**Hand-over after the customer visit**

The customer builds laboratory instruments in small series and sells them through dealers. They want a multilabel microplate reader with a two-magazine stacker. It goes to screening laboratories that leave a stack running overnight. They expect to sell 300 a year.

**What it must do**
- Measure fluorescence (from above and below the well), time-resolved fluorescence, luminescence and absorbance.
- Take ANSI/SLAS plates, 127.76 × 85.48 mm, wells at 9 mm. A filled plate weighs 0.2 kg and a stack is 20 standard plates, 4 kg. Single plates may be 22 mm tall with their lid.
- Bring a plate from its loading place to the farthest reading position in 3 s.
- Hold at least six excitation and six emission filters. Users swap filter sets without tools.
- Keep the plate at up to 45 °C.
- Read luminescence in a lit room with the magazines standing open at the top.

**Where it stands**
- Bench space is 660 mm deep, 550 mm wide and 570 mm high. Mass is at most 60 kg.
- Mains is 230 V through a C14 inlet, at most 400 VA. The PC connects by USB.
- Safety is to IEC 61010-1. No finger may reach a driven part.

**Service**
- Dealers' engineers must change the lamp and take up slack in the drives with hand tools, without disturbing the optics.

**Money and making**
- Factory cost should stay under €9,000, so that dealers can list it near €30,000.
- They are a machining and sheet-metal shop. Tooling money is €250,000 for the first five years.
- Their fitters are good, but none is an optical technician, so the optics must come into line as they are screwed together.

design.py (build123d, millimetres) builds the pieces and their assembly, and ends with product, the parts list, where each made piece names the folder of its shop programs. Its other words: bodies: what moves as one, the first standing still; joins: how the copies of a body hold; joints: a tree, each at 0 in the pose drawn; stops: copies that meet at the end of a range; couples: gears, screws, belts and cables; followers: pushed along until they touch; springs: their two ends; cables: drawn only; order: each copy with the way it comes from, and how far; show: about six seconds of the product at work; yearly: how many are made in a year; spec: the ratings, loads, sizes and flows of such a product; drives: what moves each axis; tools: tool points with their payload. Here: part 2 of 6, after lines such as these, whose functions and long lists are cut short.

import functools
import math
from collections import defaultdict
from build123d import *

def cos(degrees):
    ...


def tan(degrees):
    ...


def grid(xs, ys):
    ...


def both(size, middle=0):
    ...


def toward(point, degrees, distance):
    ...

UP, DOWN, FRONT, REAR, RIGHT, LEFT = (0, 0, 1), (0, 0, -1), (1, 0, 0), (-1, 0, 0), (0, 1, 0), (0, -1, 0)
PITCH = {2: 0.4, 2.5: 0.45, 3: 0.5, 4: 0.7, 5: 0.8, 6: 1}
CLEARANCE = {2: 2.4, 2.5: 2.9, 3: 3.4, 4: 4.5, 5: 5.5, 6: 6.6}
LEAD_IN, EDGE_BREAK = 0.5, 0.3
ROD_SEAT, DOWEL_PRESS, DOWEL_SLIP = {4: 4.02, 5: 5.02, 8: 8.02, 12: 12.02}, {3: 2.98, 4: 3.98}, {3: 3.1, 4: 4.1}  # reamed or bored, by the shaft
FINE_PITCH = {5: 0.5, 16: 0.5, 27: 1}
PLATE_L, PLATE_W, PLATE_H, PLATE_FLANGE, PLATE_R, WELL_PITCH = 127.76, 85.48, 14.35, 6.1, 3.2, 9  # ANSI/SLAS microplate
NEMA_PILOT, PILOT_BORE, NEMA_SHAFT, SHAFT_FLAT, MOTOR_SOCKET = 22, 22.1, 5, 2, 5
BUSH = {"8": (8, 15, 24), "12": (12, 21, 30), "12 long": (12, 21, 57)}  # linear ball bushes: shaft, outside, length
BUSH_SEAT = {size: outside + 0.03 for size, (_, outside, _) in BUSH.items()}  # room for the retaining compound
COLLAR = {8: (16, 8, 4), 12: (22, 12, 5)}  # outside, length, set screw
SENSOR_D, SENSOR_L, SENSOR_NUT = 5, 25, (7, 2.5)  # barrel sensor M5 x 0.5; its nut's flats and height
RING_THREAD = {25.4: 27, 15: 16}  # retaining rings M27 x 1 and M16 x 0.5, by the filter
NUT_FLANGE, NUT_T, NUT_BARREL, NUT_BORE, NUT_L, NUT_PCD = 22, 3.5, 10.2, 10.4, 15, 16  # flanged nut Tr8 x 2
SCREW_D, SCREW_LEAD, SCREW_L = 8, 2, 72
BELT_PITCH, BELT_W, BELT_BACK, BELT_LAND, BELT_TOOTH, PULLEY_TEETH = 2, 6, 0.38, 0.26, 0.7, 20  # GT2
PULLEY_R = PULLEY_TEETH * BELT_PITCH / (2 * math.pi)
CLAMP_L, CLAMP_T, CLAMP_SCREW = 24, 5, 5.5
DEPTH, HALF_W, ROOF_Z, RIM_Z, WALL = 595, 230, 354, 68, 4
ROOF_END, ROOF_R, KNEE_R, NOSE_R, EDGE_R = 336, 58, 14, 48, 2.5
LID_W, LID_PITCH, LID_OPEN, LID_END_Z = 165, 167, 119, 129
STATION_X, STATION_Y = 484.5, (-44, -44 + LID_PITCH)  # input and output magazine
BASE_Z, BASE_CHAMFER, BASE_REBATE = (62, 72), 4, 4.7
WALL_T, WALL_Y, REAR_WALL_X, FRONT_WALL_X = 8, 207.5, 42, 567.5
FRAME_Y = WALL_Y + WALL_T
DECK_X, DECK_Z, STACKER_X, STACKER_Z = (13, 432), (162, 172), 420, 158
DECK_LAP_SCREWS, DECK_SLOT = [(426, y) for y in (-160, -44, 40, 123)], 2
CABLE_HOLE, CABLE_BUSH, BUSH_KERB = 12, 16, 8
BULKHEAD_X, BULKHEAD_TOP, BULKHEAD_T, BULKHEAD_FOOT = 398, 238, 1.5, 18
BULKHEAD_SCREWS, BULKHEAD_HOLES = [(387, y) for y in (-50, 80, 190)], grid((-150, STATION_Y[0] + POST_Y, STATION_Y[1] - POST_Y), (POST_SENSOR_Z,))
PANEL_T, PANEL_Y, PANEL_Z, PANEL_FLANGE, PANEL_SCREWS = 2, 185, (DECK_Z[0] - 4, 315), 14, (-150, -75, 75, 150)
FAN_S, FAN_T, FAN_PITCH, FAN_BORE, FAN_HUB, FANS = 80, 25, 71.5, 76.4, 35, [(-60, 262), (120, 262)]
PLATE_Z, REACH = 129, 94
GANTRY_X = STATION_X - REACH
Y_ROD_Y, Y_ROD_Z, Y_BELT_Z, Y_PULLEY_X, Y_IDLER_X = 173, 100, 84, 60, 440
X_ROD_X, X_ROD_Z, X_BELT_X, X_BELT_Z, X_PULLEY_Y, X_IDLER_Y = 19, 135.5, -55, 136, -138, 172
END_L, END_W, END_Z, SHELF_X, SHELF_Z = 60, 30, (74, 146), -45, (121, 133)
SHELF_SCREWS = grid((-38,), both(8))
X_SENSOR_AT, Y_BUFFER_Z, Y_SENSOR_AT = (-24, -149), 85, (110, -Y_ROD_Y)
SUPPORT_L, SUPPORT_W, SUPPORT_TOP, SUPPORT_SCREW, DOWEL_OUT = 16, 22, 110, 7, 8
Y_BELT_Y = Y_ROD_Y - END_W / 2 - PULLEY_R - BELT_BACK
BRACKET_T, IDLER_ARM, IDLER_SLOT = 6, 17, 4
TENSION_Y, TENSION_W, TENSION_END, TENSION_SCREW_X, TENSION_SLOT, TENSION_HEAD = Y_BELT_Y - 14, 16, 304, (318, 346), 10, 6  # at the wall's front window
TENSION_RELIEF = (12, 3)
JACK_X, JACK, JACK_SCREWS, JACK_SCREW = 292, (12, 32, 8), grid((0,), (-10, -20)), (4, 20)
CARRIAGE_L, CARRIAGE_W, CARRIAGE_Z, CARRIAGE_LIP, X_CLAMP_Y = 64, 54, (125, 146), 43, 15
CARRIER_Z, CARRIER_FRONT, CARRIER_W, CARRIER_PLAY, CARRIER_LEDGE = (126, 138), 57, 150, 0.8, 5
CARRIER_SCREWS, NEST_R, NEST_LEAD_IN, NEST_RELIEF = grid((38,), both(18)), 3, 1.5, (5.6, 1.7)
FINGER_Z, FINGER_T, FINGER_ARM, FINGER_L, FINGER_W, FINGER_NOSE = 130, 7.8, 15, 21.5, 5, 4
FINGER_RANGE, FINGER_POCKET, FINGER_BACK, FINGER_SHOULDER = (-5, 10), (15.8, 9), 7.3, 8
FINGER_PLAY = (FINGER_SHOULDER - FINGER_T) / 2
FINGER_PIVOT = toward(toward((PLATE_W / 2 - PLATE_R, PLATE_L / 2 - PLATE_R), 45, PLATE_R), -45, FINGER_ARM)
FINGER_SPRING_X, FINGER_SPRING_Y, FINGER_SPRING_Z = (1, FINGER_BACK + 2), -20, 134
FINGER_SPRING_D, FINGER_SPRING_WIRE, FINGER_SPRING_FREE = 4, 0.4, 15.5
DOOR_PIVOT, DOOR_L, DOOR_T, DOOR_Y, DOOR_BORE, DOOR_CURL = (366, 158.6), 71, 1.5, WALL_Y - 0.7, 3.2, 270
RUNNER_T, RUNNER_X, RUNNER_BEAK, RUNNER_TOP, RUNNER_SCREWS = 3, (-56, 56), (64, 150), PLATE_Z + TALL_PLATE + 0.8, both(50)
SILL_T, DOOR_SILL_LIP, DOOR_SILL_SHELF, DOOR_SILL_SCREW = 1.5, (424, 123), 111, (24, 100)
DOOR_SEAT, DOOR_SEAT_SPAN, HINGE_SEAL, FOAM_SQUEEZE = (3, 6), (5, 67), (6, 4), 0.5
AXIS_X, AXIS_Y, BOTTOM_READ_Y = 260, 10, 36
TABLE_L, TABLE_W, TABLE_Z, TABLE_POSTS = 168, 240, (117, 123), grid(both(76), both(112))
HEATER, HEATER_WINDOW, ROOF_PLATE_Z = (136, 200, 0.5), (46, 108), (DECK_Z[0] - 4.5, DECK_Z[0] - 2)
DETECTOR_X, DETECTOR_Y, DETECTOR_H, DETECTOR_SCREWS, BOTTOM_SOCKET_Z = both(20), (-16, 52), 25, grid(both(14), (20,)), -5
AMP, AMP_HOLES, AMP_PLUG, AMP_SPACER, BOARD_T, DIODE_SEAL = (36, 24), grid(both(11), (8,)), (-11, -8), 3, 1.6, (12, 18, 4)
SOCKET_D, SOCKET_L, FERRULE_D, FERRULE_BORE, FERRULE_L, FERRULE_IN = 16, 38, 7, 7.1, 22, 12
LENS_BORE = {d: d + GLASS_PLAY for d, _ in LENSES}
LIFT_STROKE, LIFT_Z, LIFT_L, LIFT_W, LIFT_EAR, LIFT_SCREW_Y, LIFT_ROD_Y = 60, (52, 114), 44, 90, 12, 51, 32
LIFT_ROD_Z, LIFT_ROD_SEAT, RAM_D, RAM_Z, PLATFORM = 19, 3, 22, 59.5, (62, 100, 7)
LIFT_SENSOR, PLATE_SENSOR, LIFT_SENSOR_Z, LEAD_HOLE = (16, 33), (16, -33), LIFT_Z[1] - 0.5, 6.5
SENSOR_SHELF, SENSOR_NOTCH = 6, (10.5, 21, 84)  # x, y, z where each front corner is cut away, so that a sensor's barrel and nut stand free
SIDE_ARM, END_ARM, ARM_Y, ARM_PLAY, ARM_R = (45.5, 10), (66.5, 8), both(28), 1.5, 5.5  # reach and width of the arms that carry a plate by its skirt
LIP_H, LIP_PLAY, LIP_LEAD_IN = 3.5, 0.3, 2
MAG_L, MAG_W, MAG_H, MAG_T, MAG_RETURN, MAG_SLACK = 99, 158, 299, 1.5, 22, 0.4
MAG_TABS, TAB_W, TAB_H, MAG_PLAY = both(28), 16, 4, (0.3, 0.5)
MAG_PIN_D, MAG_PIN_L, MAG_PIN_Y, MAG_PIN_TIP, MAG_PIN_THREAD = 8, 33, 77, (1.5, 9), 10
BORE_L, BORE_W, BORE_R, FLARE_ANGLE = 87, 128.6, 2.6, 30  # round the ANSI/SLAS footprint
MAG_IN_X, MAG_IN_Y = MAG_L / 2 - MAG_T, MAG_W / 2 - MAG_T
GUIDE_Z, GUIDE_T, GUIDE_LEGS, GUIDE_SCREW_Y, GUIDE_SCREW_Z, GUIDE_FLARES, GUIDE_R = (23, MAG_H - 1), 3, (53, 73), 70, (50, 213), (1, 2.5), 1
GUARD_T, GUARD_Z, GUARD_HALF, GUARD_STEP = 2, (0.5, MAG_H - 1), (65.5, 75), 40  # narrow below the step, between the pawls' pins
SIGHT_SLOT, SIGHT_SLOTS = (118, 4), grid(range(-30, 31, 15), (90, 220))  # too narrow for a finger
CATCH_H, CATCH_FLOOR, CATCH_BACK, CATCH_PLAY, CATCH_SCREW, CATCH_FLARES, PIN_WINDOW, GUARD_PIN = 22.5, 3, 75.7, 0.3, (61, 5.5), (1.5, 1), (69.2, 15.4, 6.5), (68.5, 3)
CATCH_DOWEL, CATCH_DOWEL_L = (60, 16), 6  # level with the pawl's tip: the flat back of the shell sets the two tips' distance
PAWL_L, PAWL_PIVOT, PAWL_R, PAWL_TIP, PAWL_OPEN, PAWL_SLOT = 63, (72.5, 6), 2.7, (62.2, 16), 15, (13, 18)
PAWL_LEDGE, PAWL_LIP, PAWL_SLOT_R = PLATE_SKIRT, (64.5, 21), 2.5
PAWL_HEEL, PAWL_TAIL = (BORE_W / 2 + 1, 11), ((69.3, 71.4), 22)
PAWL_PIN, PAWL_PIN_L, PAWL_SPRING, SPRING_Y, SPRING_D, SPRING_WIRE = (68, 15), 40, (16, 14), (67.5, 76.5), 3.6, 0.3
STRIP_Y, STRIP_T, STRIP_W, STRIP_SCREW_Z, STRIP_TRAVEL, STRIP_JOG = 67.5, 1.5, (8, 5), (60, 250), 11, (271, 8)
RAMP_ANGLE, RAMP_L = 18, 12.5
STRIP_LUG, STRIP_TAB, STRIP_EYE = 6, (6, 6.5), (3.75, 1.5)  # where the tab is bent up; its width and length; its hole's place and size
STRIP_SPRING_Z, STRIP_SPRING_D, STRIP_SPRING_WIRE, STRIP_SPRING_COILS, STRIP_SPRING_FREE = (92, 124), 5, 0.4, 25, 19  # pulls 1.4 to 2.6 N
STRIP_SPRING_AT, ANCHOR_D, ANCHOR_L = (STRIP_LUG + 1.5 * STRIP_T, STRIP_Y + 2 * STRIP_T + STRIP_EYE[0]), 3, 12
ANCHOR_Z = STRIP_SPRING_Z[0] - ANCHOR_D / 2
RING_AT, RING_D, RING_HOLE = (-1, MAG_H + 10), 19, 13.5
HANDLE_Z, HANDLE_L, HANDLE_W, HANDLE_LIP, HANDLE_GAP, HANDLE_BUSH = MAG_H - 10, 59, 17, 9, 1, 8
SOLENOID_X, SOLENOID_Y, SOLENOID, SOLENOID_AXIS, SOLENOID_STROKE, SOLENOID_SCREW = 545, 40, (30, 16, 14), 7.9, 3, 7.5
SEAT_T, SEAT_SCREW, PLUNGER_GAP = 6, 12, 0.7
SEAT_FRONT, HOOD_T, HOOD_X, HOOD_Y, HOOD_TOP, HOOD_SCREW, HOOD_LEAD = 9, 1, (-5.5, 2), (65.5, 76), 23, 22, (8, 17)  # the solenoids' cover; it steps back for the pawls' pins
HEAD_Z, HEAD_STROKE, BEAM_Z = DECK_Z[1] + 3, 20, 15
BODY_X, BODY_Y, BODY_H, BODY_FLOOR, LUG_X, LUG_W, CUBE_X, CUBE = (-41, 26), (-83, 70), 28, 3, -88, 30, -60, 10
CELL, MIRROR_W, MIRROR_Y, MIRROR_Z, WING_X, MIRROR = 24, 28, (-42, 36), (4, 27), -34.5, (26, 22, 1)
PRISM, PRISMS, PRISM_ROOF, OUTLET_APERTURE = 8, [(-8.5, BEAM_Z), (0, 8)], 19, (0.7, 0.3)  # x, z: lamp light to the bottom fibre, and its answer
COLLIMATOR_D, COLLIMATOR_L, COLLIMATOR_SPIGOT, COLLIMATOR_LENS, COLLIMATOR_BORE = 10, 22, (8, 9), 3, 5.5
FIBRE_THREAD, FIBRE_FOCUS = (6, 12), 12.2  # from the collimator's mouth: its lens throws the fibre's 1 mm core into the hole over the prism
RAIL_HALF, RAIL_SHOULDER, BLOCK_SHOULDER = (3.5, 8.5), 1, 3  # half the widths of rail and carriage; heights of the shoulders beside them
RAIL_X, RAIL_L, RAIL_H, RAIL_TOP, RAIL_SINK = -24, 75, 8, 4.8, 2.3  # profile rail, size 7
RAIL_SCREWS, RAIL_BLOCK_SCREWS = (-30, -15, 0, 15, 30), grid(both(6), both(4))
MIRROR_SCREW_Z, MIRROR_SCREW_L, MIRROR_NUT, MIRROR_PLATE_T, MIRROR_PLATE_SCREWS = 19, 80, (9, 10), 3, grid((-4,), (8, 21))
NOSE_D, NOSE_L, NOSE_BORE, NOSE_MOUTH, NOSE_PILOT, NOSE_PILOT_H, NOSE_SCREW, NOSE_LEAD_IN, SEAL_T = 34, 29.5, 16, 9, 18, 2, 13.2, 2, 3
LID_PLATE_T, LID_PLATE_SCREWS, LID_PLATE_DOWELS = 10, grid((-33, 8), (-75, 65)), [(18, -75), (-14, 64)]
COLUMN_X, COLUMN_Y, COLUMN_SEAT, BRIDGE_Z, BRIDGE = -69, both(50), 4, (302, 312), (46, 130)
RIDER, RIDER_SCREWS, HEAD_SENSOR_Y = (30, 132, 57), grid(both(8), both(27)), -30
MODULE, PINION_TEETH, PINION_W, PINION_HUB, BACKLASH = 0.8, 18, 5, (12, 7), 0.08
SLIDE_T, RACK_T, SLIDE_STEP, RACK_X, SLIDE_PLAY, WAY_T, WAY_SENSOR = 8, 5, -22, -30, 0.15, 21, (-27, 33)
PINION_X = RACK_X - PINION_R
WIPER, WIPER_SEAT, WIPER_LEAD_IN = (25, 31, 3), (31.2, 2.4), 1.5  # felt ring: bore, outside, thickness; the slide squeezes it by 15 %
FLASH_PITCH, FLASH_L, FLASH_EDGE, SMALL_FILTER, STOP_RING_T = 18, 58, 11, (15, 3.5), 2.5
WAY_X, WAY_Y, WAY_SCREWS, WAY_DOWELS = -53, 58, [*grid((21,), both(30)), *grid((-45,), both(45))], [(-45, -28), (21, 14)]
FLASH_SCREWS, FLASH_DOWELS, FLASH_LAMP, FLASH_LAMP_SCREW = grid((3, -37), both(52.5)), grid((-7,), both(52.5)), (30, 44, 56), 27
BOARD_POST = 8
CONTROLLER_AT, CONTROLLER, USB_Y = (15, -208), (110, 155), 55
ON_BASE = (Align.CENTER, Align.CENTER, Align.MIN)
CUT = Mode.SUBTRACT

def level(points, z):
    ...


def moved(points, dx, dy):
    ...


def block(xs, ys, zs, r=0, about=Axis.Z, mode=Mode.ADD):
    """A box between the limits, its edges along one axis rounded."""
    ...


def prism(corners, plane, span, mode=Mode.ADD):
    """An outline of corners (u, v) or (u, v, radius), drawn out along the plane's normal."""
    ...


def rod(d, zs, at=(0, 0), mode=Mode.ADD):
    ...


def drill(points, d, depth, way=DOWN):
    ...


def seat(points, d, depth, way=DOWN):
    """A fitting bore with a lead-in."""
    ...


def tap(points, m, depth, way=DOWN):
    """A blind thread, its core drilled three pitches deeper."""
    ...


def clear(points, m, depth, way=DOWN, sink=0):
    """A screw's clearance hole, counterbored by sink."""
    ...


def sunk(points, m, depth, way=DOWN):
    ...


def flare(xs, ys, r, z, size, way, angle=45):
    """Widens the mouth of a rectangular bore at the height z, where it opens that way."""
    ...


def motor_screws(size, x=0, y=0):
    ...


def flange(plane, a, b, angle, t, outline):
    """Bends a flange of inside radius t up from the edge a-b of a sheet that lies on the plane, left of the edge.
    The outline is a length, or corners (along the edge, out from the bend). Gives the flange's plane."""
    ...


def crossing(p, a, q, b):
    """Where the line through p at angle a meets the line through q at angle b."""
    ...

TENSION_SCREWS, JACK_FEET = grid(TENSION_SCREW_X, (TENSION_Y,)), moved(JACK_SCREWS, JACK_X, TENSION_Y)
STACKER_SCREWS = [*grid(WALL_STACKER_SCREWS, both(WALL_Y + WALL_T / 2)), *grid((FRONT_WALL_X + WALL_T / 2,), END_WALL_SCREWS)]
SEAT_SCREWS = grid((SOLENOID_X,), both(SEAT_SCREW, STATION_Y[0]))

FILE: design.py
MAG_PINS = [*grid((STATION_X + (MAG_L + MAG_PIN_D) / 2 + MAG_SLACK + MAG_PLAY[0],), [y + d for y in STATION_Y for d in both(MAG_PIN_Y)]),
            *grid((STATION_X,), [STATION_Y[0] + (k - 0.5) * LID_PITCH for k in range(3)])]


def make_stacker_deck():
    zs = (STACKER_Z, DECK_Z[0])
    with BuildPart() as deck:
        block((STACKER_X, FRONT_WALL_X + WALL_T + 1), both(FRAME_Y + 1), zs, 2)
        for y in STATION_Y:
            block(both(SIDE_ARM[0] + ARM_PLAY, STATION_X), both(END_ARM[0] + ARM_PLAY, y), zs, 3, mode=CUT)
            for x, side in grid(MAG_TABS, (-1, 1)):  # slots for the magazine's feet
                inner = y + side * (MAG_W / 2 + MAG_PLAY[1] - 3)
                block(both(TAB_W / 2 + MAG_PLAY[0], STATION_X + x), (inner, inner + side * 3), zs, mode=CUT)
        sunk(level(STACKER_SCREWS, zs[1]), 4, 4)
        sunk(level(MAG_PINS, zs[0]), 4, 4, UP)
        drill(level(DECK_LAP_SCREWS + SEAT_SCREWS, zs[1]), 4, 4)
    return deck.part


def make_magazine_pin():
    tip, taper = MAG_PIN_TIP
    with BuildPart() as post:  # these lead a magazine into its slots from the front and from both sides, and keep it from tipping
        rod(MAG_PIN_D, (0, MAG_PIN_L - taper))
        with Locations((0, 0, MAG_PIN_L - taper)):
            Cone(MAG_PIN_D / 2, tip / 2, taper, align=ON_BASE)
        drill([(0, 0, 0)], 4, MAG_PIN_THREAD, UP)
        drill([(0, 0, 0)], 4 - PITCH[4], MAG_PIN_THREAD + 2 * PITCH[4], UP)
    return post.part


def make_bulkhead():
    t, z0 = BULKHEAD_T, DECK_Z[1]
    edge = BULKHEAD_X - 2 * t
    with BuildPart() as sheet:
        block((BULKHEAD_X - BULKHEAD_FOOT, edge), both(FRAME_Y), (z0, z0 + t))
        flange(Plane.XY.offset(z0), (edge, -FRAME_Y), (edge, FRAME_Y), 90, t, BULKHEAD_TOP - z0 - 2 * t)
        clear(level(BULKHEAD_SCREWS, z0), 4, t, UP)
        drill([(BULKHEAD_X, y, z) for y, z in BULKHEAD_HOLES], CABLE_HOLE + 2, t, REAR)
    return sheet.part


FAN_SCREWS = [p for fan in FANS for p in moved(grid(both(FAN_PITCH / 2), both(FAN_PITCH / 2)), *fan)]
USB_Z = DECK_Z[1] + BOARD_POST + BOARD_T + 5.5


def make_rear_panel():
    t, y = PANEL_T, PANEL_Y
    face = Plane((DECK_X[0] - t, 0, 0), RIGHT, FRONT)
    low, top = DECK_Z[1] + 25, ROOF_Z - ROOF_R
    with BuildPart() as panel:
        prism([(-y - 3, PANEL_Z[0], 2), (y + 3, PANEL_Z[0], 2), (y + 3, low - 3), (y, low - 3), (y, PANEL_Z[1], 2), (-y, PANEL_Z[1], 2), (-y, low - 3), (-y - 3, low - 3)], face, (0, t))
        flange(face, (y, low), (y, top), 90, t, PANEL_FLANGE)
        flange(face, (-y, top), (-y, low), 90, t, PANEL_FLANGE)
        clear([(DECK_X[0], s, sum(DECK_Z) / 2) for s in PANEL_SCREWS], 4, t, REAR)
        clear([(DECK_X[0], *p) for p in FAN_SCREWS], 5, t, REAR)
        with BuildSketch(face):
            for fan in FANS:  # finger guards
                for k in range(-4, 5):
                    with Locations((fan[0], fan[1] + 7.5 * k)):
                        SlotOverall(2 * math.sqrt((FAN_BORE / 2) ** 2 - (7.5 * k) ** 2) - 4, 5)
            with Locations(*grid((-95, 20, 80, 140), (184, 193, 202, 211))):  # air inlets
                SlotOverall(50, 5)
            with Locations((CONTROLLER_AT[1] + USB_Y, USB_Z)):  # USB B socket
                RectangleRounded(14, 13, 1)
        extrude(amount=t, mode=CUT)
    return panel.part


# ---- Plate transport

def make_rod_support():
    with BuildPart() as support:
        block(both(SUPPORT_L / 2), both(SUPPORT_W / 2), (BASE_Z[1], SUPPORT_TOP))
        seat([(SUPPORT_L / 2, 0, Y_ROD_Z)], ROD_SEAT[12], SUPPORT_L, REAR)
        drill([(0, 0, SUPPORT_TOP)], 4, SUPPORT_TOP - Y_ROD_Z)
        tap([(0, y, BASE_Z[1]) for y in both(SUPPORT_SCREW)], 4, 12, UP)
        drill([(0, 0, BASE_Z[1])], ROD_SEAT[4], DOWEL_OUT + 1, UP)  # it turns on this dowel until the rod has set it in line
    return support.part


def make_gantry_end():
    x, y, top = END_L / 2, END_W / 2, END_Z[1]
    with BuildPart() as end:
        prism([(-x, END_Z[0]), (x, END_Z[0]), (x, top), (-x, top), (-x, SHELF_Z[1], 5), (SHELF_X, SHELF_Z[1]), (SHELF_X, SHELF_Z[0]), (-x, SHELF_Z[0])], Plane.XZ, both(y))
        block((-x - 9, 3.5 - x), both(END_W), (SHELF_Z[0] - BRACKET_T - 3.5, SHELF_Z[0]), 3.2, Axis.Y, CUT)  # relief for the plate under the shelf
        seat([(x, 0, Y_ROD_Z)], BUSH_SEAT["12"], END_L, REAR)
        seat([(s, -y, X_ROD_Z) for s in both(X_ROD_X)], ROD_SEAT[8], END_W, RIGHT)
        drill([(s, 0, top) for s in both(X_ROD_X)], 4, top - X_ROD_Z)
        drill(level(SHELF_SCREWS, SHELF_Z[0]), 4, SHELF_Z[1] - SHELF_Z[0] + 3, UP)
        tap([(0, -y, z) for z in both(CLAMP_SCREW, Y_BELT_Z)], 3, 6, RIGHT)
    return end.part


def make_motor_plate():
    rear, neck, front, left, right = X_BELT_X - 22, -END_L / 2 - 1, X_SENSOR_AT[0] + 8, -Y_ROD_Y - END_W / 2, X_PULLEY_Y + 21
    with BuildPart() as plate:
        prism([(rear, left, 3), (neck, left, 3), (neck, END_W + left + 1, 1), (front, END_W + left + 1, 3), (front, right, 3), (rear, right, 3)], Plane.XY, (0, BRACKET_T))
        drill(level([X_SENSOR_AT], 0), SENSOR_D, BRACKET_T, UP)
        drill([(X_BELT_X, X_PULLEY_Y, 0)], NEMA_PILOT + 0.3, BRACKET_T, UP)
        clear(level(motor_screws(17, X_BELT_X, X_PULLEY_Y), 0), 3, BRACKET_T, UP)
        clear(level(moved(SHELF_SCREWS, 0, -Y_ROD_Y), 0), 4, BRACKET_T, UP)
    return plate.part


def make_idler_plate():
    with BuildPart() as plate:  # its slots set the belt's tension
        block((-5.5, IDLER_ARM + 7), both(18), (0, BRACKET_T), 3)
        drill([(0, 0, 0)], 5, BRACKET_T, UP)
        with BuildSketch():
            with Locations(*[(IDLER_ARM, y) for _, y in SHELF_SCREWS]):
                SlotCenterToCenter(IDLER_SLOT, CLEARANCE[4], rotation=90)
        extrude(amount=BRACKET_T, mode=CUT)
    return plate.part


def make_tension_bar():
    (near, far), head = both(TENSION_W / 2, TENSION_Y), TENSION_HEAD
    rear, front = both(head, Y_IDLER_X)
    with BuildPart() as bar:  # it carries the Y idler under the door's sill, and is set, clamped and drawn out at the wall's window
        prism([(TENSION_END, near, 2), (front, near, 3), (front, Y_BELT_Y + head, 3), (rear, Y_BELT_Y + head, 3), (rear - 2 * head, far, 5), (TENSION_END, far, 2)], Plane.XY, (0, BRACKET_T))
        block(both(TENSION_RELIEF[0] / 2, GANTRY_X), (near, far), (BRACKET_T - TENSION_RELIEF[1], BRACKET_T), mode=CUT)  # way for the belt clamp's lower screw
        drill([(Y_IDLER_X, Y_BELT_Y, 0)], 5, BRACKET_T, UP)
        with BuildSketch():
            with Locations(*TENSION_SCREWS):
                SlotCenterToCenter(TENSION_SLOT, CLEARANCE[4])
        extrude(amount=BRACKET_T, mode=CUT)
    return bar.part


def make_jack_block():
    length, wide, t = JACK
    with BuildPart() as holder:  # its screw pushes the tension bar forward
        block(both(length / 2), (length / 2 - wide, length / 2), (0, t), 2)
        clear(level(JACK_SCREWS, t), 4, t)
        drill([(-length / 2, 0, t / 2)], JACK_SCREW[0], length, FRONT)
    return holder.part


X_BELT_FACE = X_BELT_X + PULLEY_R + BELT_BACK


def make_carriage():
    x, y, (low, top) = CARRIAGE_L / 2, CARRIAGE_W / 2, CARRIAGE_Z
    lug = X_CLAMP_Y - CLAMP_L / 2
    with BuildPart() as carriage:
        prism([(-x, -y), (CARRIAGE_LIP, -y), (CARRIAGE_LIP, y), (X_BELT_FACE, y), (X_BELT_FACE, lug), (-x, lug, 6)], Plane.XY, CARRIAGE_Z)
        block((x, CARRIAGE_LIP), both(y), (low, CARRIER_Z[1]), mode=CUT)  # shoulder for the carrier
        seat([(s, -y, X_ROD_Z) for s in both(X_ROD_X)], BUSH_SEAT["8"], CARRIAGE_W, RIGHT)
        clear(level(CARRIER_SCREWS, top), 3, top - CARRIER_Z[1], DOWN, 3.5)
        tap([(X_BELT_FACE, X_CLAMP_Y, z) for z in both(CLAMP_SCREW, X_BELT_Z)], 3, 6, FRONT)
    return carriage.part


def make_plate_carrier():
    x, y, (low, top), (px, py), (relief, inset) = PLATE_W / 2, PLATE_L / 2, CARRIER_Z, FINGER_PIVOT, NEST_RELIEF
    xs, ys = (-x, x + CARRIER_PLAY), (-y, y + CARRIER_PLAY)
    with BuildPart() as carrier:  # nest for an ANSI/SLAS microplate; the rear and left walls are its datums
        block((CARRIAGE_L / 2 - REACH, CARRIER_FRONT), (RUNNER_T - CARRIER_W / 2, CARRIER_W / 2), CARRIER_Z, 3)
        block(xs, ys, (PLATE_Z, top), NEST_R, mode=CUT)
        flare(xs, ys, NEST_R, top, NEST_LEAD_IN, UP)
        drill(level(grid(*[(a + inset, b - inset) for a, b in (xs, ys)]), top), relief, top - PLATE_Z)  # room for the sharpest corners of the standard
        block(both(x - CARRIER_LEDGE), both(y - CARRIER_LEDGE), CARRIER_Z, 6, mode=CUT)
        platform_arms(CARRIER_Z, ARM_PLAY, 3, CUT)
        drill(level(moved(CARRIER_SCREWS, -REACH, 0), top), 3, top - low)
        block((px - FINGER_POCKET[0], CARRIER_FRONT), (py - FINGER_POCKET[1], CARRIER_W), (FINGER_Z, top), mode=CUT)
        drill([(px, py, FINGER_Z)], 3, FINGER_Z - low)
        drill([(px + FINGER_SPRING_X[0], py + FINGER_SPRING_Y, FINGER_SPRING_Z)], FINGER_SPRING_D + 0.6, CARRIER_FRONT, FRONT)
        tap([(s, RUNNER_T - CARRIER_W / 2, (low + top) / 2) for s in RUNNER_SCREWS], 3, 7, RIGHT)
    return carrier.part


def make_clamp_finger():
    """About its pivot, as the front wall holds it open at a station. Away from there it pushes the plate's corner toward both datums."""
    along, w, r = 135 - FINGER_RANGE[1], FINGER_W, FINGER_NOSE
    face, outer = ((0, 0), along), (toward((0, 0), along - 90, w), along)
    nose = crossing(toward((0, 0), along - 90, w - r), along, (FRONT_WALL_X - STATION_X - FINGER_PIVOT[0] - r, 0), 90)
    inner, tip = (toward(nose, along + 110, r), along + 20), toward(*face, FINGER_L)
    with BuildPart() as finger:
        prism([(*tip, 1), (*crossing(*face, (-w, 0), 90), 3), (-w, -w, w - 1), (FINGER_BACK, -w, 3), (*crossing(*inner, (FINGER_BACK, 0), 90), 2),
               (*crossing(*inner, *outer), r), (*toward(tip, along - 90, w), 1)], Plane.XY, (0, FINGER_T))
        drill([(0, 0, 0)], DOWEL_SLIP[4], FINGER_T, UP)
        drill([(FINGER_SPRING_X[1], FINGER_SPRING_Y, FINGER_SPRING_Z - FINGER_Z - FINGER_PLAY)], FINGER_SPRING_D + 0.6, w, REAR)
    return finger.part


def coil(d, wire, ends):
    with BuildPart() as spring:
        rod(d, (0, ends[1] - ends[0]))
        drill([(0, 0, 0)], d - 2 * wire, ends[1] - ends[0], UP)
    return spring.part


def make_finger_spring():
    return coil(FINGER_SPRING_D, FINGER_SPRING_WIRE, FINGER_SPRING_X)


# ---- Light door. It falls shut by its weight; the carrier's runner lifts it on the way to the stations.

def door_plane(degrees):
    """The door's underside, from its pivot, when it hangs so far under level."""
    return Plane(Pos(DOOR_PIVOT[0], 0, DOOR_PIVOT[1]) * Rotation(0, degrees, 0) * Pos(0, 0, DOOR_BORE / 2))


def make_light_door():
    r = DOOR_BORE / 2
    with BuildPart() as door:
        block((0, DOOR_L), both(DOOR_Y), (0, DOOR_T))
        with BuildSketch(Plane.YZ) as edge:  # its rear edge is curled into a knuckle
            Rectangle(2 * DOOR_Y, DOOR_T, align=(Align.CENTER, Align.MIN))
        revolve(edge.sketch, Axis((0, 0, -r), LEFT), DOOR_CURL)
    return door.part


def make_door_runner():
    (x0, x1), (beak, chin), (low, top), face = RUNNER_X, RUNNER_BEAK, CARRIER_Z, -CARRIER_W / 2
    with BuildPart() as runner:
        prism([(x0, low, 1), (x1, low, 1), (x1, chin, 2), (beak, chin, 1), (beak, RUNNER_TOP, 1), (x0, RUNNER_TOP, 1)], Plane.XZ, (-face - RUNNER_T, -face))
        sunk([(x, face, (low + top) / 2) for x in RUNNER_SCREWS], 3, RUNNER_T, RIGHT)
    return runner.part


DOOR_SILL_X = STATION_X - LIFT_L / 2
DOOR_SILL_SCREWS = [(DOOR_SILL_X - SILL_T, y + d, DOOR_SILL_SCREW[1]) for y in STATION_Y for d in both(DOOR_SILL_SCREW[0])]


def make_door_sill():
    t, y, (lip, top), z = SILL_T, WALL_Y - 0.2, DOOR_SILL_LIP, DOOR_SILL_SHELF
    rear, front = lip + 2 * t, DOOR_SILL_X - 2 * t
    with BuildPart() as sill:  # it shuts the chamber under the door, over the rod supports and behind the lifts
        block((rear, front), both(y), (z, z + t))
        flange(Plane.XY.offset(z), (rear, y), (rear, -y), 90, t, top - z - 2 * t)
        flange(Plane((0, 0, z + t), FRONT, DOWN), (front, -y), (front, y), 90, t, z - t - BASE_Z[1])
        clear(DOOR_SILL_SCREWS, 4, t, FRONT)
    return sill.part


def make_door_seat():
    t, high = DOOR_SEAT
    with BuildPart() as strip:  # on each side wall, under the shut door's edge
        block(DOOR_SEAT_SPAN, both(t / 2), (-high, 0))
    return strip.part


def make_hinge_seal():
    wide, t = HINGE_SEAL
    with BuildPart() as strip:  # under the deck, against the knuckle
        block((-wide, 0), both(WALL_Y), (-t, 0))
    return strip.part


# ---- Measuring place

def make_support_plate():
    top, t = TABLE_Z[1], TABLE_Z[1] - TABLE_Z[0]
    with BuildPart() as plate:
        block(both(TABLE_L / 2), both(TABLE_W / 2), TABLE_Z, 4)
        drill(level([(0, 0), (0, BOTTOM_READ_Y)], top), 12, t)
        sunk(level(TABLE_POSTS, top), 4, t)
        sunk(level(DETECTOR_SCREWS, top), 3, t)
    return plate.part


def make_heater_plate():
    t = ROOF_PLATE_Z[1] - ROOF_PLATE_Z[0]
    with BuildPart() as plate:
        block(both(TABLE_L / 2), both(TABLE_W / 2), (0, t), 4)
        drill([(0, 0, t)], NOSE_D + 2, t)
        sunk(level(TABLE_POSTS, 0), 3, t, UP)  # flush, so that the highest plate passes
    return plate.part


def make_detector_block():
    h = DETECTOR_H
    with BuildPart() as holder:
        block(DETECTOR_X, DETECTOR_Y, (-h, 0), 3)
        seat([(0, 0, 0)], 15.2, 2.5)  # window
        drill([(0, 0, 0)], LENS_BORE[14], 8)  # lens
        drill([(0, 0, 0), (0, BOTTOM_READ_Y, 0)], 12, h)
        drill([(0, BOTTOM_READ_Y, 0)], LENS_BORE[14], -BOTTOM_SOCKET_Z - 1)  # lens that looks into the well from below
        seat([(0, BOTTOM_READ_Y, -h)], SOCKET_D, h + BOTTOM_SOCKET_Z, UP)
        drill([(DETECTOR_X[1], BOTTOM_READ_Y, -h / 2)], 3, DETECTOR_X[1], REAR)
        tap(level(DETECTOR_SCREWS, 0), 3, 8)
        tap(level(AMP_HOLES, -h), 3, 8, UP)
    return holder.part


def make_diode_seal():
    bore, outside, t = DIODE_SEAL
    with BuildPart() as ring:
        rod(outside, (0, t))
        drill([(0, 0, 0)], bore, t, UP)
    return ring.part


SOCKET_PLAY, SOCKET_LENS, SOCKET_BORE, SOCKET_APERTURE, SOCKET_SCREW_Z = 0.04, 4.5, 11, 3.2, SOCKET_L - 5


def make_guide_socket():
    with BuildPart() as socket:  # a lens at z = 0 looks at the end of a light guide in its focus
        rod(SOCKET_D - SOCKET_PLAY, (0, SOCKET_L))
        chamfer(socket.edges().filter_by(GeomType.CIRCLE), EDGE_BREAK)
        drill([(0, 0, 0)], LENS_BORE[14], SOCKET_LENS, UP)
        drill([(0, 0, 0)], SOCKET_BORE, SOCKET_L - FERRULE_IN - 2, UP)
        drill([(0, 0, 0)], SOCKET_APERTURE, SOCKET_L, UP)
        drill([(0, 0, SOCKET_L)], FERRULE_BORE, FERRULE_IN)
        drill([(SOCKET_D / 2, 0, SOCKET_SCREW_Z)], 3, SOCKET_D / 2, REAR)
    return socket.part


def make_outlet_aperture():
    d, t = OUTLET_APERTURE
    with BuildPart() as stop:  # the lens after it throws its hole into the well, 3 mm across
        rod(FERRULE_D - 0.2, (0, t))
        drill([(0, 0, 0)], d, t, UP)
    return stop.part


# ---- Lifts

LIFT_SCREW_SEAT = LIFT_Z[0] + 21
LIFT_STOP_Z = LIFT_ROD_Z + COLLAR[8][1] + LIFT_STROKE


def make_lift_body():
    low, top = LIFT_Z
    with BuildPart() as body:
        block(both(LIFT_L / 2), both(LIFT_W / 2), LIFT_Z, 6)
        block(both(LIFT_L / 2), both(LIFT_W / 2 + LIFT_EAR), (BASE_Z[1], BASE_Z[1] + LIFT_EAR), 6)
        drill([(0, 0, top)], RAM_D + 2, top - low - 3)
        seat([(0, 0, low)], PILOT_BORE, 3, UP)
        clear(level(motor_screws(17), top), 3, top - low, DOWN, top - LIFT_SCREW_SEAT)
        rods = grid((0,), both(LIFT_ROD_Y))
        seat(level(rods, top), BUSH_SEAT["8"], BUSH["8"][2])
        drill(level(rods, top), 10, top - low)
        drill(level(rods, low), COLLAR[8][0] + 1, LIFT_STOP_Z - low, UP)
        drill([(0, y, BASE_Z[1] + LIFT_EAR) for y in both(LIFT_SCREW_Y)], 4, LIFT_EAR)
        x, y, z = SENSOR_NOTCH
        for side in (-1, 1):
            block((x, LIFT_L), (side * y, side * LIFT_W), (z, top - SENSOR_SHELF), 5, Axis.X, CUT)
        drill(level([LIFT_SENSOR, PLATE_SENSOR], top), SENSOR_D, SENSOR_SHELF)
        drill(level([LIFT_SENSOR, PLATE_SENSOR], low), LEAD_HOLE, z - low, UP)
        tap([(-LIFT_L / 2, y, DOOR_SILL_SCREW[1]) for y in both(DOOR_SILL_SCREW[0])], 4, 8, FRONT)
    return body.part

def make_lift_ram():
    low, top = RAM_Z, LIFT_Z[1]
    with BuildPart() as ram:
        rod(RAM_D, (low, top))
        chamfer(ram.edges().filter_by(GeomType.CIRCLE), EDGE_BREAK)
        drill([(0, 0, top)], NUT_BORE, top - low)
        tap([(x, 0, low) for x in both(NUT_PCD / 2)], 3, 8, UP)
        tap([(x, 0, top) for x in both(NUT_PCD / 2)], 3, 8)
    return ram.part


def platform_arms(zs, play=0, r=1, mode=Mode.ADD):
    (x, wide), (y, narrow) = SIDE_ARM, END_ARM
    for middle in ARM_Y:
        block(both(x + play), both(wide / 2 + play, middle), zs, r, mode=mode)
    block(both(narrow / 2 + play), both(y + play), zs, r, mode=mode)


def make_lift_platform():
    t, xs, ys = PLATFORM[2], both(PLATE_W / 2 + LIP_PLAY), both(PLATE_L / 2 + LIP_PLAY)
    roots = grid(both(PLATFORM[0] / 2), [y for middle in ARM_Y for y in both(SIDE_ARM[1] / 2, middle)]) + grid(both(END_ARM[1] / 2), both(PLATFORM[1] / 2))
    with BuildPart() as platform:  # six arms carry an ANSI/SLAS plate by its skirt; their lips centre one that is laid on by hand
        block(both(PLATFORM[0] / 2), both(PLATFORM[1] / 2), (0, t + LIP_H), 8)
        platform_arms((0, t + LIP_H))
        fillet([platform.edges().filter_by(Axis.Z).sort_by_distance((*root, t))[0] for root in roots], ARM_R)
        block(xs, ys, (t, t + LIP_H), mode=CUT)
        flare(xs, ys, NEST_R, t + LIP_H, LIP_LEAD_IN, UP)
        drill([(0, 0, t)], SCREW_D + 0.4, t)
        drill([(*PLATE_SENSOR, t)], SENSOR_D + 2, t)
        clear([(x, 0, t) for x in both(NUT_PCD / 2)], 3, t, DOWN, 3.5)
        seat([(0, y, 0) for y in both(LIFT_ROD_Y)], ROD_SEAT[8], LIFT_ROD_SEAT, UP)
        sunk([(0, y, t) for y in both(LIFT_ROD_Y)], 4, t)
    return platform.part


# ---- Magazines. Guide, catch block, pawl and pull strip are drawn at the +y end.

MAG_SCREWS = [CATCH_SCREW, *grid((GUIDE_SCREW_Y,), GUIDE_SCREW_Z)]


def make_magazine_shell():
    t, h = MAG_T, MAG_H
    back = Plane((-MAG_L / 2, 0, 0), RIGHT, FRONT)
    y, flat = MAG_W / 2 - 2 * t, MAG_L + MAG_SLACK - 4 * t
    with BuildPart() as shell:
        prism([(-y, 0), (y, 0), (y, h), (-y, h)], back, (0, t))
        for a, b in (((y, 0), (y, h)), ((-y, h), (-y, 0))):
            side = flange(back, a, b, 90, t, flat)
            flange(side, (h, flat), (0, flat), 90, t, MAG_RETURN - 2 * t)
        for side in (-1, 1):
            wall = (side * MAG_IN_Y, side * MAG_W / 2)
            for x in MAG_TABS:  # feet that drop into the deck
                prism([(x - TAB_W / 2, 0), (x - TAB_W / 2, -2), (x - TAB_W / 2 + 1.5, -TAB_H), (x + TAB_W / 2 - 1.5, -TAB_H), (x + TAB_W / 2, -2), (x + TAB_W / 2, 0)], Plane.XZ, wall)
            clear([(0, wall[0], HANDLE_Z)], 5, t, (0, side, 0))
            clear([(-MAG_L / 2, side * u, z) for u, z in MAG_SCREWS], 3, MAG_L + MAG_SLACK, FRONT)
            drill([(-MAG_L / 2, side * CATCH_DOWEL[0], CATCH_DOWEL[1])], DOWEL_SLIP[3], t, FRONT)
            y0, z0, d = PIN_WINDOW
            block((MAG_IN_X, MAG_L), (side * 50, side * (y0 + d / 2)), both(d / 2, z0), mode=CUT)  # way for the pawl's pin
            block((MAG_IN_X, MAG_L), both(2.2, side * GUARD_PIN[0]), (0, GUARD_PIN[1] + 2.2), mode=CUT)  # and for the guard under it
    return shell.part


def make_magazine_guard():
    (low, top), (narrow, wide) = GUARD_Z, GUARD_HALF
    half = [(narrow, low, 2), (narrow, GUARD_STEP - 5, 2), (wide, GUARD_STEP + 5, 2), (wide, top, 2)]
    with BuildPart() as guard:  # it shuts the magazine's front, so that no finger reaches the lift
        prism(half + [(-y, z, r) for y, z, r in half[::-1]], Plane.YZ, (0, GUARD_T))
        clear([(0, side * u, z) for u, z in MAG_SCREWS for side in (-1, 1)], 3, GUARD_T, FRONT)
        with BuildSketch(Plane.YZ):
            with Locations(*SIGHT_SLOTS):
                SlotOverall(*SIGHT_SLOT, rotation=90)
        extrude(amount=GUARD_T, mode=CUT)
    return guard.part


def make_handle():
    t = MAG_T
    bar = Plane((-HANDLE_L, 0, 0), RIGHT, FRONT)
    y, z, arm = MAG_IN_Y - HANDLE_GAP - 2 * t, HANDLE_W / 2 - 2 * t, HANDLE_L - 2 * t
    with BuildPart() as handle:
        prism([(-y, -z), (y, -z), (y, z), (-y, z)], bar, (0, t))
        for side in (-1, 1):
            flange(bar, (side * (y - 2), side * z), (-side * (y - 2), side * z), 90, t, HANDLE_LIP - 2 * t)
            low, high = z - HANDLE_W / 2, z + HANDLE_W / 2
            flange(bar, (side * y, -side * z), (side * y, side * z), 90, t,
                   [(0, 0), (2 * z, 0), (high, 1), (high, arm + HANDLE_W / 2, 8), (low, arm + HANDLE_W / 2, 8), (low, 1)])
        drill([(0, MAG_W / 2, 0)], HANDLE_BUSH + 0.2, MAG_W, LEFT)
    return handle.part


HANDLE_NECK, HANDLE_BUSH_HEAD = HANDLE_GAP + MAG_T + 0.3, (12, 4)


def make_handle_bush():
    d, high = HANDLE_BUSH_HEAD
    with BuildPart() as bush:
        rod(d, (HANDLE_NECK, HANDLE_NECK + high))
        chamfer(bush.edges().group_by(Axis.Z)[-1], LEAD_IN)
        rod(HANDLE_BUSH, (0, HANDLE_NECK))
        drill([(0, 0, 0)], 5, HANDLE_NECK + high, UP)
    return bush.part


def guide_section():
    x, y, (near, far), r = BORE_L / 2, BORE_W / 2, GUIDE_LEGS, GUIDE_R
    half = [(x, y, r), (x, near, r), (MAG_IN_X, near, r), (MAG_IN_X, far, r), (x, far, r), (x, y + GUIDE_T, r)]
    return half + [(-u, v, r) for u, v, r in half[::-1]]


def make_plate_guide():
    with BuildPart() as guide:
        prism(guide_section(), Plane.XY, GUIDE_Z)
        for z, size, way in zip(GUIDE_Z, GUIDE_FLARES, (DOWN, UP)):
            flare(both(BORE_L / 2), both(BORE_W / 2), GUIDE_R, z, size, way, FLARE_ANGLE)
        for side in (-1, 1):
            drill([(side * MAG_IN_X, GUIDE_SCREW_Y, z) for z in GUIDE_SCREW_Z], 3, MAG_IN_X - BORE_L / 2, (-side, 0, 0))
        drill([*[(0, BORE_W / 2, z) for z in STRIP_SCREW_Z], (STRIP_SPRING_AT[0], BORE_W / 2, ANCHOR_Z)], 3, GUIDE_T, RIGHT)
    return guide.part


def make_catch_block():
    x, y, near, far, fork = BORE_L / 2, BORE_W / 2, GUIDE_LEGS[0], MAG_IN_Y - CATCH_PLAY, PAWL_L / 2 + 1
    with BuildPart() as holder:
        prism([(x, y, BORE_R), (x, near), (MAG_IN_X, near), (MAG_IN_X, far, 2), (-MAG_IN_X, far, 2), (-MAG_IN_X, near), (-x, near), (-x, y, BORE_R)], Plane.XY, (0, CATCH_H))
        for z, size, way in zip((0, CATCH_H), CATCH_FLARES, (DOWN, UP)):
            flare(both(x), both(y), BORE_R, z, size, way, FLARE_ANGLE)
        for side in (-1, 1):
            drill([(side * MAG_IN_X, *PAWL_PIVOT)], DOWEL_SLIP[3], MAG_IN_X - fork + 1, (-side, 0, 0))
            drill([(side * MAG_IN_X, *PIN_WINDOW[:2])], PIN_WINDOW[2], MAG_IN_X - fork + 1, (-side, 0, 0))
            drill([(side * MAG_IN_X, *GUARD_PIN)], DOWEL_PRESS[3], 8, (-side, 0, 0))
            drill([(side * MAG_IN_X, *CATCH_SCREW)], 3, MAG_IN_X - x + 1, (-side, 0, 0))
            drill([(side * MAG_IN_X, *CATCH_DOWEL)], DOWEL_PRESS[3], MAG_IN_X - x + 1, (-side, 0, 0))
        block(both(fork), (near, CATCH_BACK), (CATCH_FLOOR, CATCH_H), BORE_R, mode=CUT)
        block(both(fork + BORE_R), (CATCH_BACK - 2 * BORE_R - 0.2, CATCH_BACK), (CATCH_FLOOR, CATCH_H), BORE_R, mode=CUT)  # room for the pawl's corners
        block(both(PAWL_SLOT[0] / 2), (near, END_ARM[0] + ARM_PLAY), (0, CATCH_FLOOR), BORE_R, mode=CUT)  # way for the lift's arm
        drill([(PAWL_SPRING[0], CATCH_BACK, PAWL_SPRING[1])], SPRING_D + 0.6, SPRING_Y[1] - CATCH_BACK, RIGHT)
    return holder.part


def pawl_slot(back):
    """The way for the lift's arm and the pull strip, whose ramp bears on the tail that bridges it."""
    xs, (inner, _), top = both(PAWL_SLOT[0] / 2), *PAWL_TAIL
    block(xs, (PAWL_TIP[0], back), (-PAWL_SLOT_R, PAWL_SLOT[1]), PAWL_SLOT_R, Axis.Y, CUT)
    block(xs, (PAWL_TIP[0], inner), (0, top), mode=CUT)


def make_pawl():
    """A stack's weight leans its lip on the lowest plate's flange, so that the whole ledge lies under the skirt whatever that plate's length
    and place, and the tip stays clear of the wall of the plate below. Empty, it stands on its heel; a rising plate pushes it aside."""
    (py, pz), (ty, tz), (heel, knee), ((inner, outer), top), x = PAWL_PIVOT, PAWL_TIP, PAWL_HEEL, PAWL_TAIL, PAWL_L / 2
    with BuildPart() as pawl:
        prism([(heel, CATCH_FLOOR), (py - 2, CATCH_FLOOR), (py + PAWL_R, pz - PAWL_R + 0.2, 2.5), (py + PAWL_R, pz), (outer, top), (inner, top),
               PAWL_LIP, (ty + PAWL_LEDGE, tz), (ty, tz), (ty, tz - 1), (heel, knee)], Plane.YZ, both(x))
        pawl_slot(py + PAWL_R)
        for side in (-1, 1):
            drill([(side * x, *p) for p in (PAWL_PIVOT, PAWL_PIN)], DOWEL_PRESS[3], 11, (-side, 0, 0))
        drill([(PAWL_SPRING[0], py + PAWL_R, PAWL_SPRING[1])], SPRING_D + 1.2, py + PAWL_R - SPRING_Y[0], LEFT)
    return pawl.part


def make_pawl_spring():
    return coil(SPRING_D, SPRING_WIRE, SPRING_Y)


STRIP_PLANE = Plane((0, STRIP_Y, 0), REAR, RIGHT)


def make_pull_strip():
    (wide, stem), (jog, rise), ring, foot = STRIP_W, STRIP_JOG, (-RING_AT[0], RING_AT[1]), PAWL_SLOT[1]
    w, edge, (tab, long), (_, eye) = wide / 2, ring[0] + RING_D / 2, STRIP_TAB, STRIP_EYE
    lug = (STRIP_SPRING_Z[1], STRIP_SPRING_Z[1] + tab)
    with BuildPart() as strip:  # below the ring: when it is pulled, its ramp wedges the pawl open to empty the magazine
        with BuildSketch(STRIP_PLANE):
            Polygon((-w, foot), (w, foot), (w, jog), (edge, jog + rise), (edge, ring[1]), (edge - stem, ring[1]), (edge - stem, jog + rise + 3), (-w, jog + 3), align=None)
            with Locations(ring):
                Circle(RING_D / 2)
                Circle(RING_HOLE / 2, mode=CUT)
            with Locations(*[(0, z - STRIP_TRAVEL / 2) for z in STRIP_SCREW_Z]):
                SlotOverall(STRIP_TRAVEL + 17, 10, rotation=90)
                SlotOverall(4 + STRIP_TRAVEL + 0.2, 4.2, rotation=90, mode=CUT)
        extrude(amount=STRIP_T)
        flange(STRIP_PLANE, (-w, foot), (w, foot), RAMP_ANGLE, STRIP_T, RAMP_L)
        block((w, STRIP_LUG), (STRIP_Y, STRIP_Y + STRIP_T), lug)  # the return spring hooks into this tab
        flange(STRIP_PLANE, (-STRIP_LUG, lug[1]), (-STRIP_LUG, lug[0]), 90, STRIP_T, long)
        drill([(STRIP_LUG, STRIP_SPRING_AT[1], lug[0] + tab / 2)], eye, 2 * STRIP_T, FRONT)
    return strip.part


def make_strip_spring():
    return coil(STRIP_SPRING_D, STRIP_SPRING_WIRE, STRIP_SPRING_Z)  # hooked at both ends, it draws the ramp back out of the pawl


def make_solenoid_seat():
    with BuildPart() as bar:
        block((-SOLENOID[1] / 2, SEAT_FRONT), both(SOLENOID_Y + SOLENOID[0] / 2), (0, SEAT_T), 2)
        clear([(0, y, SEAT_T) for y in both(SEAT_SCREW)], 4, SEAT_T)
        sunk([(0, y + d, 0) for y in both(SOLENOID_Y) for d in both(SOLENOID_SCREW)], 3, SEAT_T, UP)
        tap([(SEAT_FRONT, y, SEAT_T / 2) for y in both(HOOD_SCREW)], 3, 6, REAR)
    return bar.part


def make_solenoid_cover():
    t, top, (rear, step), (inner, end), (wide, high) = HOOD_T, HOOD_TOP, HOOD_X, HOOD_Y, HOOD_LEAD
    edge, side, long = SEAT_FRONT - t, end - 2 * t, top - 2 * t - 0.2
    sheet = Plane((0, 0, top), FRONT, DOWN)
    half = [(rear, -inner), (step, -inner), (step, -side), (edge, -side)]
    with BuildPart() as cover:  # it keeps fingers from the plungers while the lid is open
        prism(half + [(x, -y) for x, y in half[::-1]], Plane.XY, (top - t, top))
        flange(sheet, (edge, -side), (edge, side), 90, t, long)
        flange(sheet, (edge, side), (step, side), 90, t, long)
        flange(sheet, (step, -side), (edge, -side), 90, t, long)
        clear([(SEAT_FRONT + t, y, SEAT_T / 2) for y in both(HOOD_SCREW)], 3, t, REAR)
        for y in both(SOLENOID_Y):  # way for the leads
            block((SEAT_FRONT, SEAT_FRONT + t), both(wide / 2, y), (0, high), mode=CUT)
    return cover.part


# ---- Measuring head

CHANNEL_X, CHANNEL_Y = (WING_X - 2, MIRROR_W / 2 + 2), (MIRROR_Y[0] - CELL, MIRROR_Y[1] + CELL)
SOCKET_X, SOCKET_GRIP_X, MIRROR_SENSOR, PORT_LENS_SEAT = CUBE_X - 9, LUG_X + 8, (-1, 22), 6


def flash_face(points, x):
    """Places on the flash housing's face, in the head's coordinates."""
    return [(x, v, BEAM_Z - u) for u, v in points]


def make_head_body():
    (x0, x1), (y0, y1), h, lug = BODY_X, BODY_Y, BODY_H, LUG_W / 2
    with BuildPart() as body:
        prism([(x0, y0), (x1, y0), (x1, y1), (x0, y1), (x0, lug, 5), (LUG_X, lug), (LUG_X, -lug), (x0, -lug, 5)], Plane.XY, (0, h))
        block(CHANNEL_X, CHANNEL_Y, (BODY_FLOOR, h), 5, mode=CUT)
        block((CHANNEL_X[0], RAIL_X - RAIL_HALF[0]), CHANNEL_Y, (BODY_FLOOR, BODY_FLOOR + RAIL_SHOULDER))  # shoulder that sets the rail straight
        drill([(0, 0, BODY_FLOOR)], NOSE_PILOT + 0.1, BODY_FLOOR)
        sunk([(0, y, BODY_FLOOR) for y in both(NOSE_SCREW)], 3, BODY_FLOOR)
        drill([(RAIL_X, y, BODY_FLOOR) for y in RAIL_SCREWS], 2, BODY_FLOOR)
        drill([(CUBE_X, 0, h)], 14.5, h - BEAM_Z + CUBE / 2)  # beam splitter
        tap(level(LID_PLATE_SCREWS, h), 4, 12)
        drill(level(LID_PLATE_DOWELS, h), DOWEL_PRESS[3], 7)
        seat([(LUG_X, 0, BEAM_Z)], SOCKET_D, SOCKET_X - LUG_X, FRONT)  # lamp light
        drill([(LUG_X, 0, BEAM_Z)], 8, CHANNEL_X[0] - LUG_X, FRONT)
        drill([(SOCKET_GRIP_X, -lug, BEAM_Z)], 3, lug, RIGHT)
        for side in (-1, 1):
            drill([(CUBE_X, side * lug, BEAM_Z)], 10, lug, (0, -side, 0))
            tap([(CUBE_X + u, side * lug, BEAM_Z + v) for u, v in AMP_HOLES], 3, 7, (0, -side, 0))
        seat([(x1, 0, BEAM_Z)], LENS_BORE[20], PORT_LENS_SEAT, REAR)  # flash light
        drill([(x1, 0, BEAM_Z)], 17, x1 - CHANNEL_X[1], REAR)
        drill([p for p in flash_face(FLASH_SCREWS, x1) if p[2] < h], 3, x1 - CHANNEL_X[1], REAR)
        drill(flash_face(FLASH_DOWELS, x1), DOWEL_PRESS[3], 7, REAR)
        drill([(RAIL_X, y0, MIRROR_SCREW_Z)], 6, CHANNEL_Y[0] - y0, RIGHT)
        tap([(x, y0, z) for x, z in MIRROR_PLATE_SCREWS], 3, 8, RIGHT)
        drill([(MIRROR_SENSOR[0], y1, MIRROR_SENSOR[1])], SENSOR_D, y1 - CHANNEL_Y[1], LEFT)
        drill([(x, y1, z) for x, z in PRISMS], ROD_SEAT[COLLIMATOR_SPIGOT[0]], y1 - CHANNEL_Y[1], LEFT)  # the two legs of the bottom fibre
    return body.part


COLLIMATOR_Y = BODY_Y[1] - COLLIMATOR_SPIGOT[1]


def make_collimator():
    (spigot, long), (m, deep) = COLLIMATOR_SPIGOT, FIBRE_THREAD
    with BuildPart() as tube:  # a lens at z = 0 makes a narrow beam of a fibre's cone
        rod(spigot - SOCKET_PLAY, (0, long))
        chamfer(tube.edges().group_by(Axis.Z)[0], EDGE_BREAK)
        rod(COLLIMATOR_D, (long, COLLIMATOR_L))
        drill([(0, 0, 0)], LENS_BORE[6], COLLIMATOR_LENS, UP)
        drill([(0, 0, 0)], COLLIMATOR_BORE, COLLIMATOR_L, UP)
        drill([(0, 0, COLLIMATOR_L)], m, deep)
    return tube.part


MIRROR_FACE = BEAM_Z + MIRROR[2] / cos(45)  # the height at which the mirrors' seats cross the axis


def make_mirror_block():
    x, (y0, y1), (low, top) = MIRROR_W / 2, MIRROR_Y, MIRROR_Z
    face, land = MIRROR_FACE, 1
    with BuildPart() as cells:  # lamp mirror at +y, flash mirror at -y, between them two prisms for reading from below
        prism([(WING_X, y0, 4), (x, y0, 4), (x, y1, 4), (WING_X, y1)], Plane.XY, MIRROR_Z)
        block((WING_X, -x), MIRROR_Y, (low, BODY_FLOOR + RAIL_H - BLOCK_SHOULDER), mode=CUT)
        block((RAIL_X - RAIL_HALF[1], -x), MIRROR_Y, (low, BODY_FLOOR + RAIL_H), mode=CUT)  # leaves a shoulder that stands against the rail's carriage
        drill([(0, y, top) for y in both(CELL)], NOSE_BORE, top - low)
        drill([(0, 0, top)], PRISM - 1, top - PRISM_ROOF)
        block((PRISMS[0][0] - PRISM / 2 - 3, PRISM / 2 + 3), (-PRISM / 2, CELL / 2 + 3), (low, PRISM_ROOF), 3, mode=CUT)
        drill([(WING_X, 0, BEAM_Z)], 4.5, PRISMS[0][0] - WING_X, FRONT)
        drill([(WING_X, -CELL, BEAM_Z)], 4.5, -WING_X, FRONT)  # flash light that passes the mirror's patch goes on to its reference
        for side in (-1, 1):
            prism([(side * u, z) for u, z in ((WING_X, low), (face - low, low), (face - top, top), (WING_X, top))], Plane.XZ, (-side * CELL / 2, side * y0), CUT)
            block((side * 2 * WING_X, side * (face - top + land)), (side * CELL / 2, -side * 2 * y0), MIRROR_Z, 5.5, mode=CUT)
        clear(level(moved(RAIL_BLOCK_SCREWS, RAIL_X, 0), top), 2, top - low, DOWN, 10)
        seat([(RAIL_X, y0, MIRROR_SCREW_Z)], *MIRROR_NUT, RIGHT)
        drill([(RAIL_X, y0, MIRROR_SCREW_Z)], 6.2, y1 - y0, RIGHT)
    return cells.part


def make_mirror_motor_plate():
    t = MIRROR_PLATE_T
    with BuildPart() as plate:
        block((-16, 26), both(16), (0, t), 2)
        drill([(0, 0, t)], NEMA_PILOT + 0.3, t)
        sunk(level(motor_screws(11), t), 2.5, t)
        clear([(x - RAIL_X, MIRROR_SCREW_Z - z, t) for x, z in MIRROR_PLATE_SCREWS], 3, t)
    return plate.part


def make_nose():
    with BuildPart() as nose:
        rod(NOSE_D, (-NOSE_L, 0))
        rod(NOSE_PILOT, (0, NOSE_PILOT_H))
        chamfer(nose.edges().group_by(Axis.Z)[0], NOSE_LEAD_IN)
        drill([(0, 0, NOSE_PILOT_H)], NOSE_BORE, NOSE_L - 1)
        drill([(0, 0, 0)], NOSE_MOUTH, NOSE_L)  # shields the neighbouring wells
        tap([(0, y, 0) for y in both(NOSE_SCREW)], 3, 7)
    return nose.part


def make_light_seal():
    with BuildPart() as ring:
        rod(NOSE_D + 6, (0, SEAL_T))
        drill([(0, 0, 0)], NOSE_D - 2, SEAL_T, UP)  # the nose squeezes its wall by a quarter
    return ring.part


LENS_SEAT = 8.5


def make_head_cover():
    t = LID_PLATE_T
    with BuildPart() as cover:
        block((COLUMN_X - RIDER[0] / 2, BODY_X[1]), BODY_Y, (0, t))
        drill([(0, 0, t)], *WIPER_SEAT)
        drill([(0, 0, t)], LENS_BORE[25], LENS_SEAT)
        drill([(0, 0, t)], 22, t)
        drill(level(grid((COLUMN_X,), COLUMN_Y), t), 13, t)
        clear(level(LID_PLATE_SCREWS, t), 4, t, DOWN, 4.5)
        clear(level(moved(RIDER_SCREWS, COLUMN_X, 0), 0), 4, t, UP, 4.5)
        drill(level(LID_PLATE_DOWELS + WAY_DOWELS, t), DOWEL_SLIP[3], t)
        drill(level(WAY_SCREWS, t), 3, t)
    return cover.part


def make_head_rider():
    h = RIDER[2]
    with BuildPart() as rider:
        block(both(RIDER[0] / 2), both(RIDER[1] / 2), (0, h), 6)
        seat(level(grid((0,), COLUMN_Y), h), BUSH_SEAT["12 long"], h)
        seat([(0, 0, h)], NUT_BORE, h)
        tap([(x, 0, h) for x in both(NUT_PCD / 2)], 3, 8)
        tap(level(RIDER_SCREWS, 0), 4, 12, UP)
    return rider.part


def make_bridge():
    t = BRIDGE_Z[1] - BRIDGE_Z[0]
    with BuildPart() as bridge:
        block(both(BRIDGE[0] / 2), both(BRIDGE[1] / 2), (0, t), 6)
        seat([(0, 0, t)], PILOT_BORE, t)
        clear(level(motor_screws(17), 0), 3, t, UP, 3.5)
        seat(level(grid((0,), COLUMN_Y), 0), ROD_SEAT[12], COLUMN_SEAT, UP)
        sunk(level(grid((0,), COLUMN_Y), t), 5, t)
        drill([(0, HEAD_SENSOR_Y, t)], SENSOR_D, t)
    return bridge.part


def rack_gaps(length, through=False):
    """The rack of a slide that pulls out runs through both its ends."""
    count = int((length / 2 - (0 if through else 3)) / (math.pi * MODULE) + through / 2)
    return [k * math.pi * MODULE for k in range(-count, count + 1)]


def home_flag(travel):
    """Where a slide carries the steel screw that its sensor finds 2 mm before the end."""
    return ((RACK_X + SLIDE_STEP) / 2, WAY_SENSOR[1] - travel + 2, RACK_T)


def slide_bar(length, edge, travel, through=False):
    """A slide along y with the beam at x = 0: a plain bar, and a thinner rack on its -x side."""
    prism([(RACK_X - MODULE, -length / 2, 1), (edge, -length / 2, 3), (edge, length / 2, 3), (RACK_X - MODULE, length / 2, 1)], Plane.XY, (0, RACK_T))
    block((SLIDE_STEP, edge), both(length / 2), (RACK_T, SLIDE_T), 3)
    half = math.pi * MODULE / 4
    gap = [(-1.1 * MODULE, half + 1.1 * MODULE * tan(20)), (1.25 * MODULE, half - 1.25 * MODULE * tan(20))]
    tooth = Solid.extrude(Face(Wire.make_polygon([*gap, *[(x, -y) for x, y in gap[::-1]]])), (0, 0, RACK_T))
    with Locations(*[(RACK_X, y) for y in rack_gaps(length, through)]):
        add(tooth, mode=CUT)
    drill([home_flag(travel)], 3, RACK_T)


def filter_seats(points, size, top):
    thread = RING_THREAD[size[0]]
    drill(level(points, top), thread, STOP_RING_T + 2 * FINE_PITCH[thread])
    drill(level(points, top), thread - FINE_PITCH[thread], size[1] + STOP_RING_T)
    drill(level(points, top), round(size[0] - 3), top)


def slideway(edge, half):
    """The channel for a slide in the face z = 0, with its motor's seat and its home sensor."""
    block((SLIDE_STEP - SLIDE_PLAY, edge + SLIDE_PLAY), both(half), (0, SLIDE_T + 2 * SLIDE_PLAY), 3, mode=CUT)
    block((RACK_X - MODULE - 3, edge + SLIDE_PLAY), both(half), (0, RACK_T + 0.6), 3, mode=CUT)
    seat([(PINION_X, 0, WAY_T)], PILOT_BORE, WAY_T)
    clear(level(motor_screws(11, PINION_X), 0), 2.5, WAY_T, UP, WAY_T - 10)
    drill([(*WAY_SENSOR, WAY_T)], SENSOR_D, WAY_T)
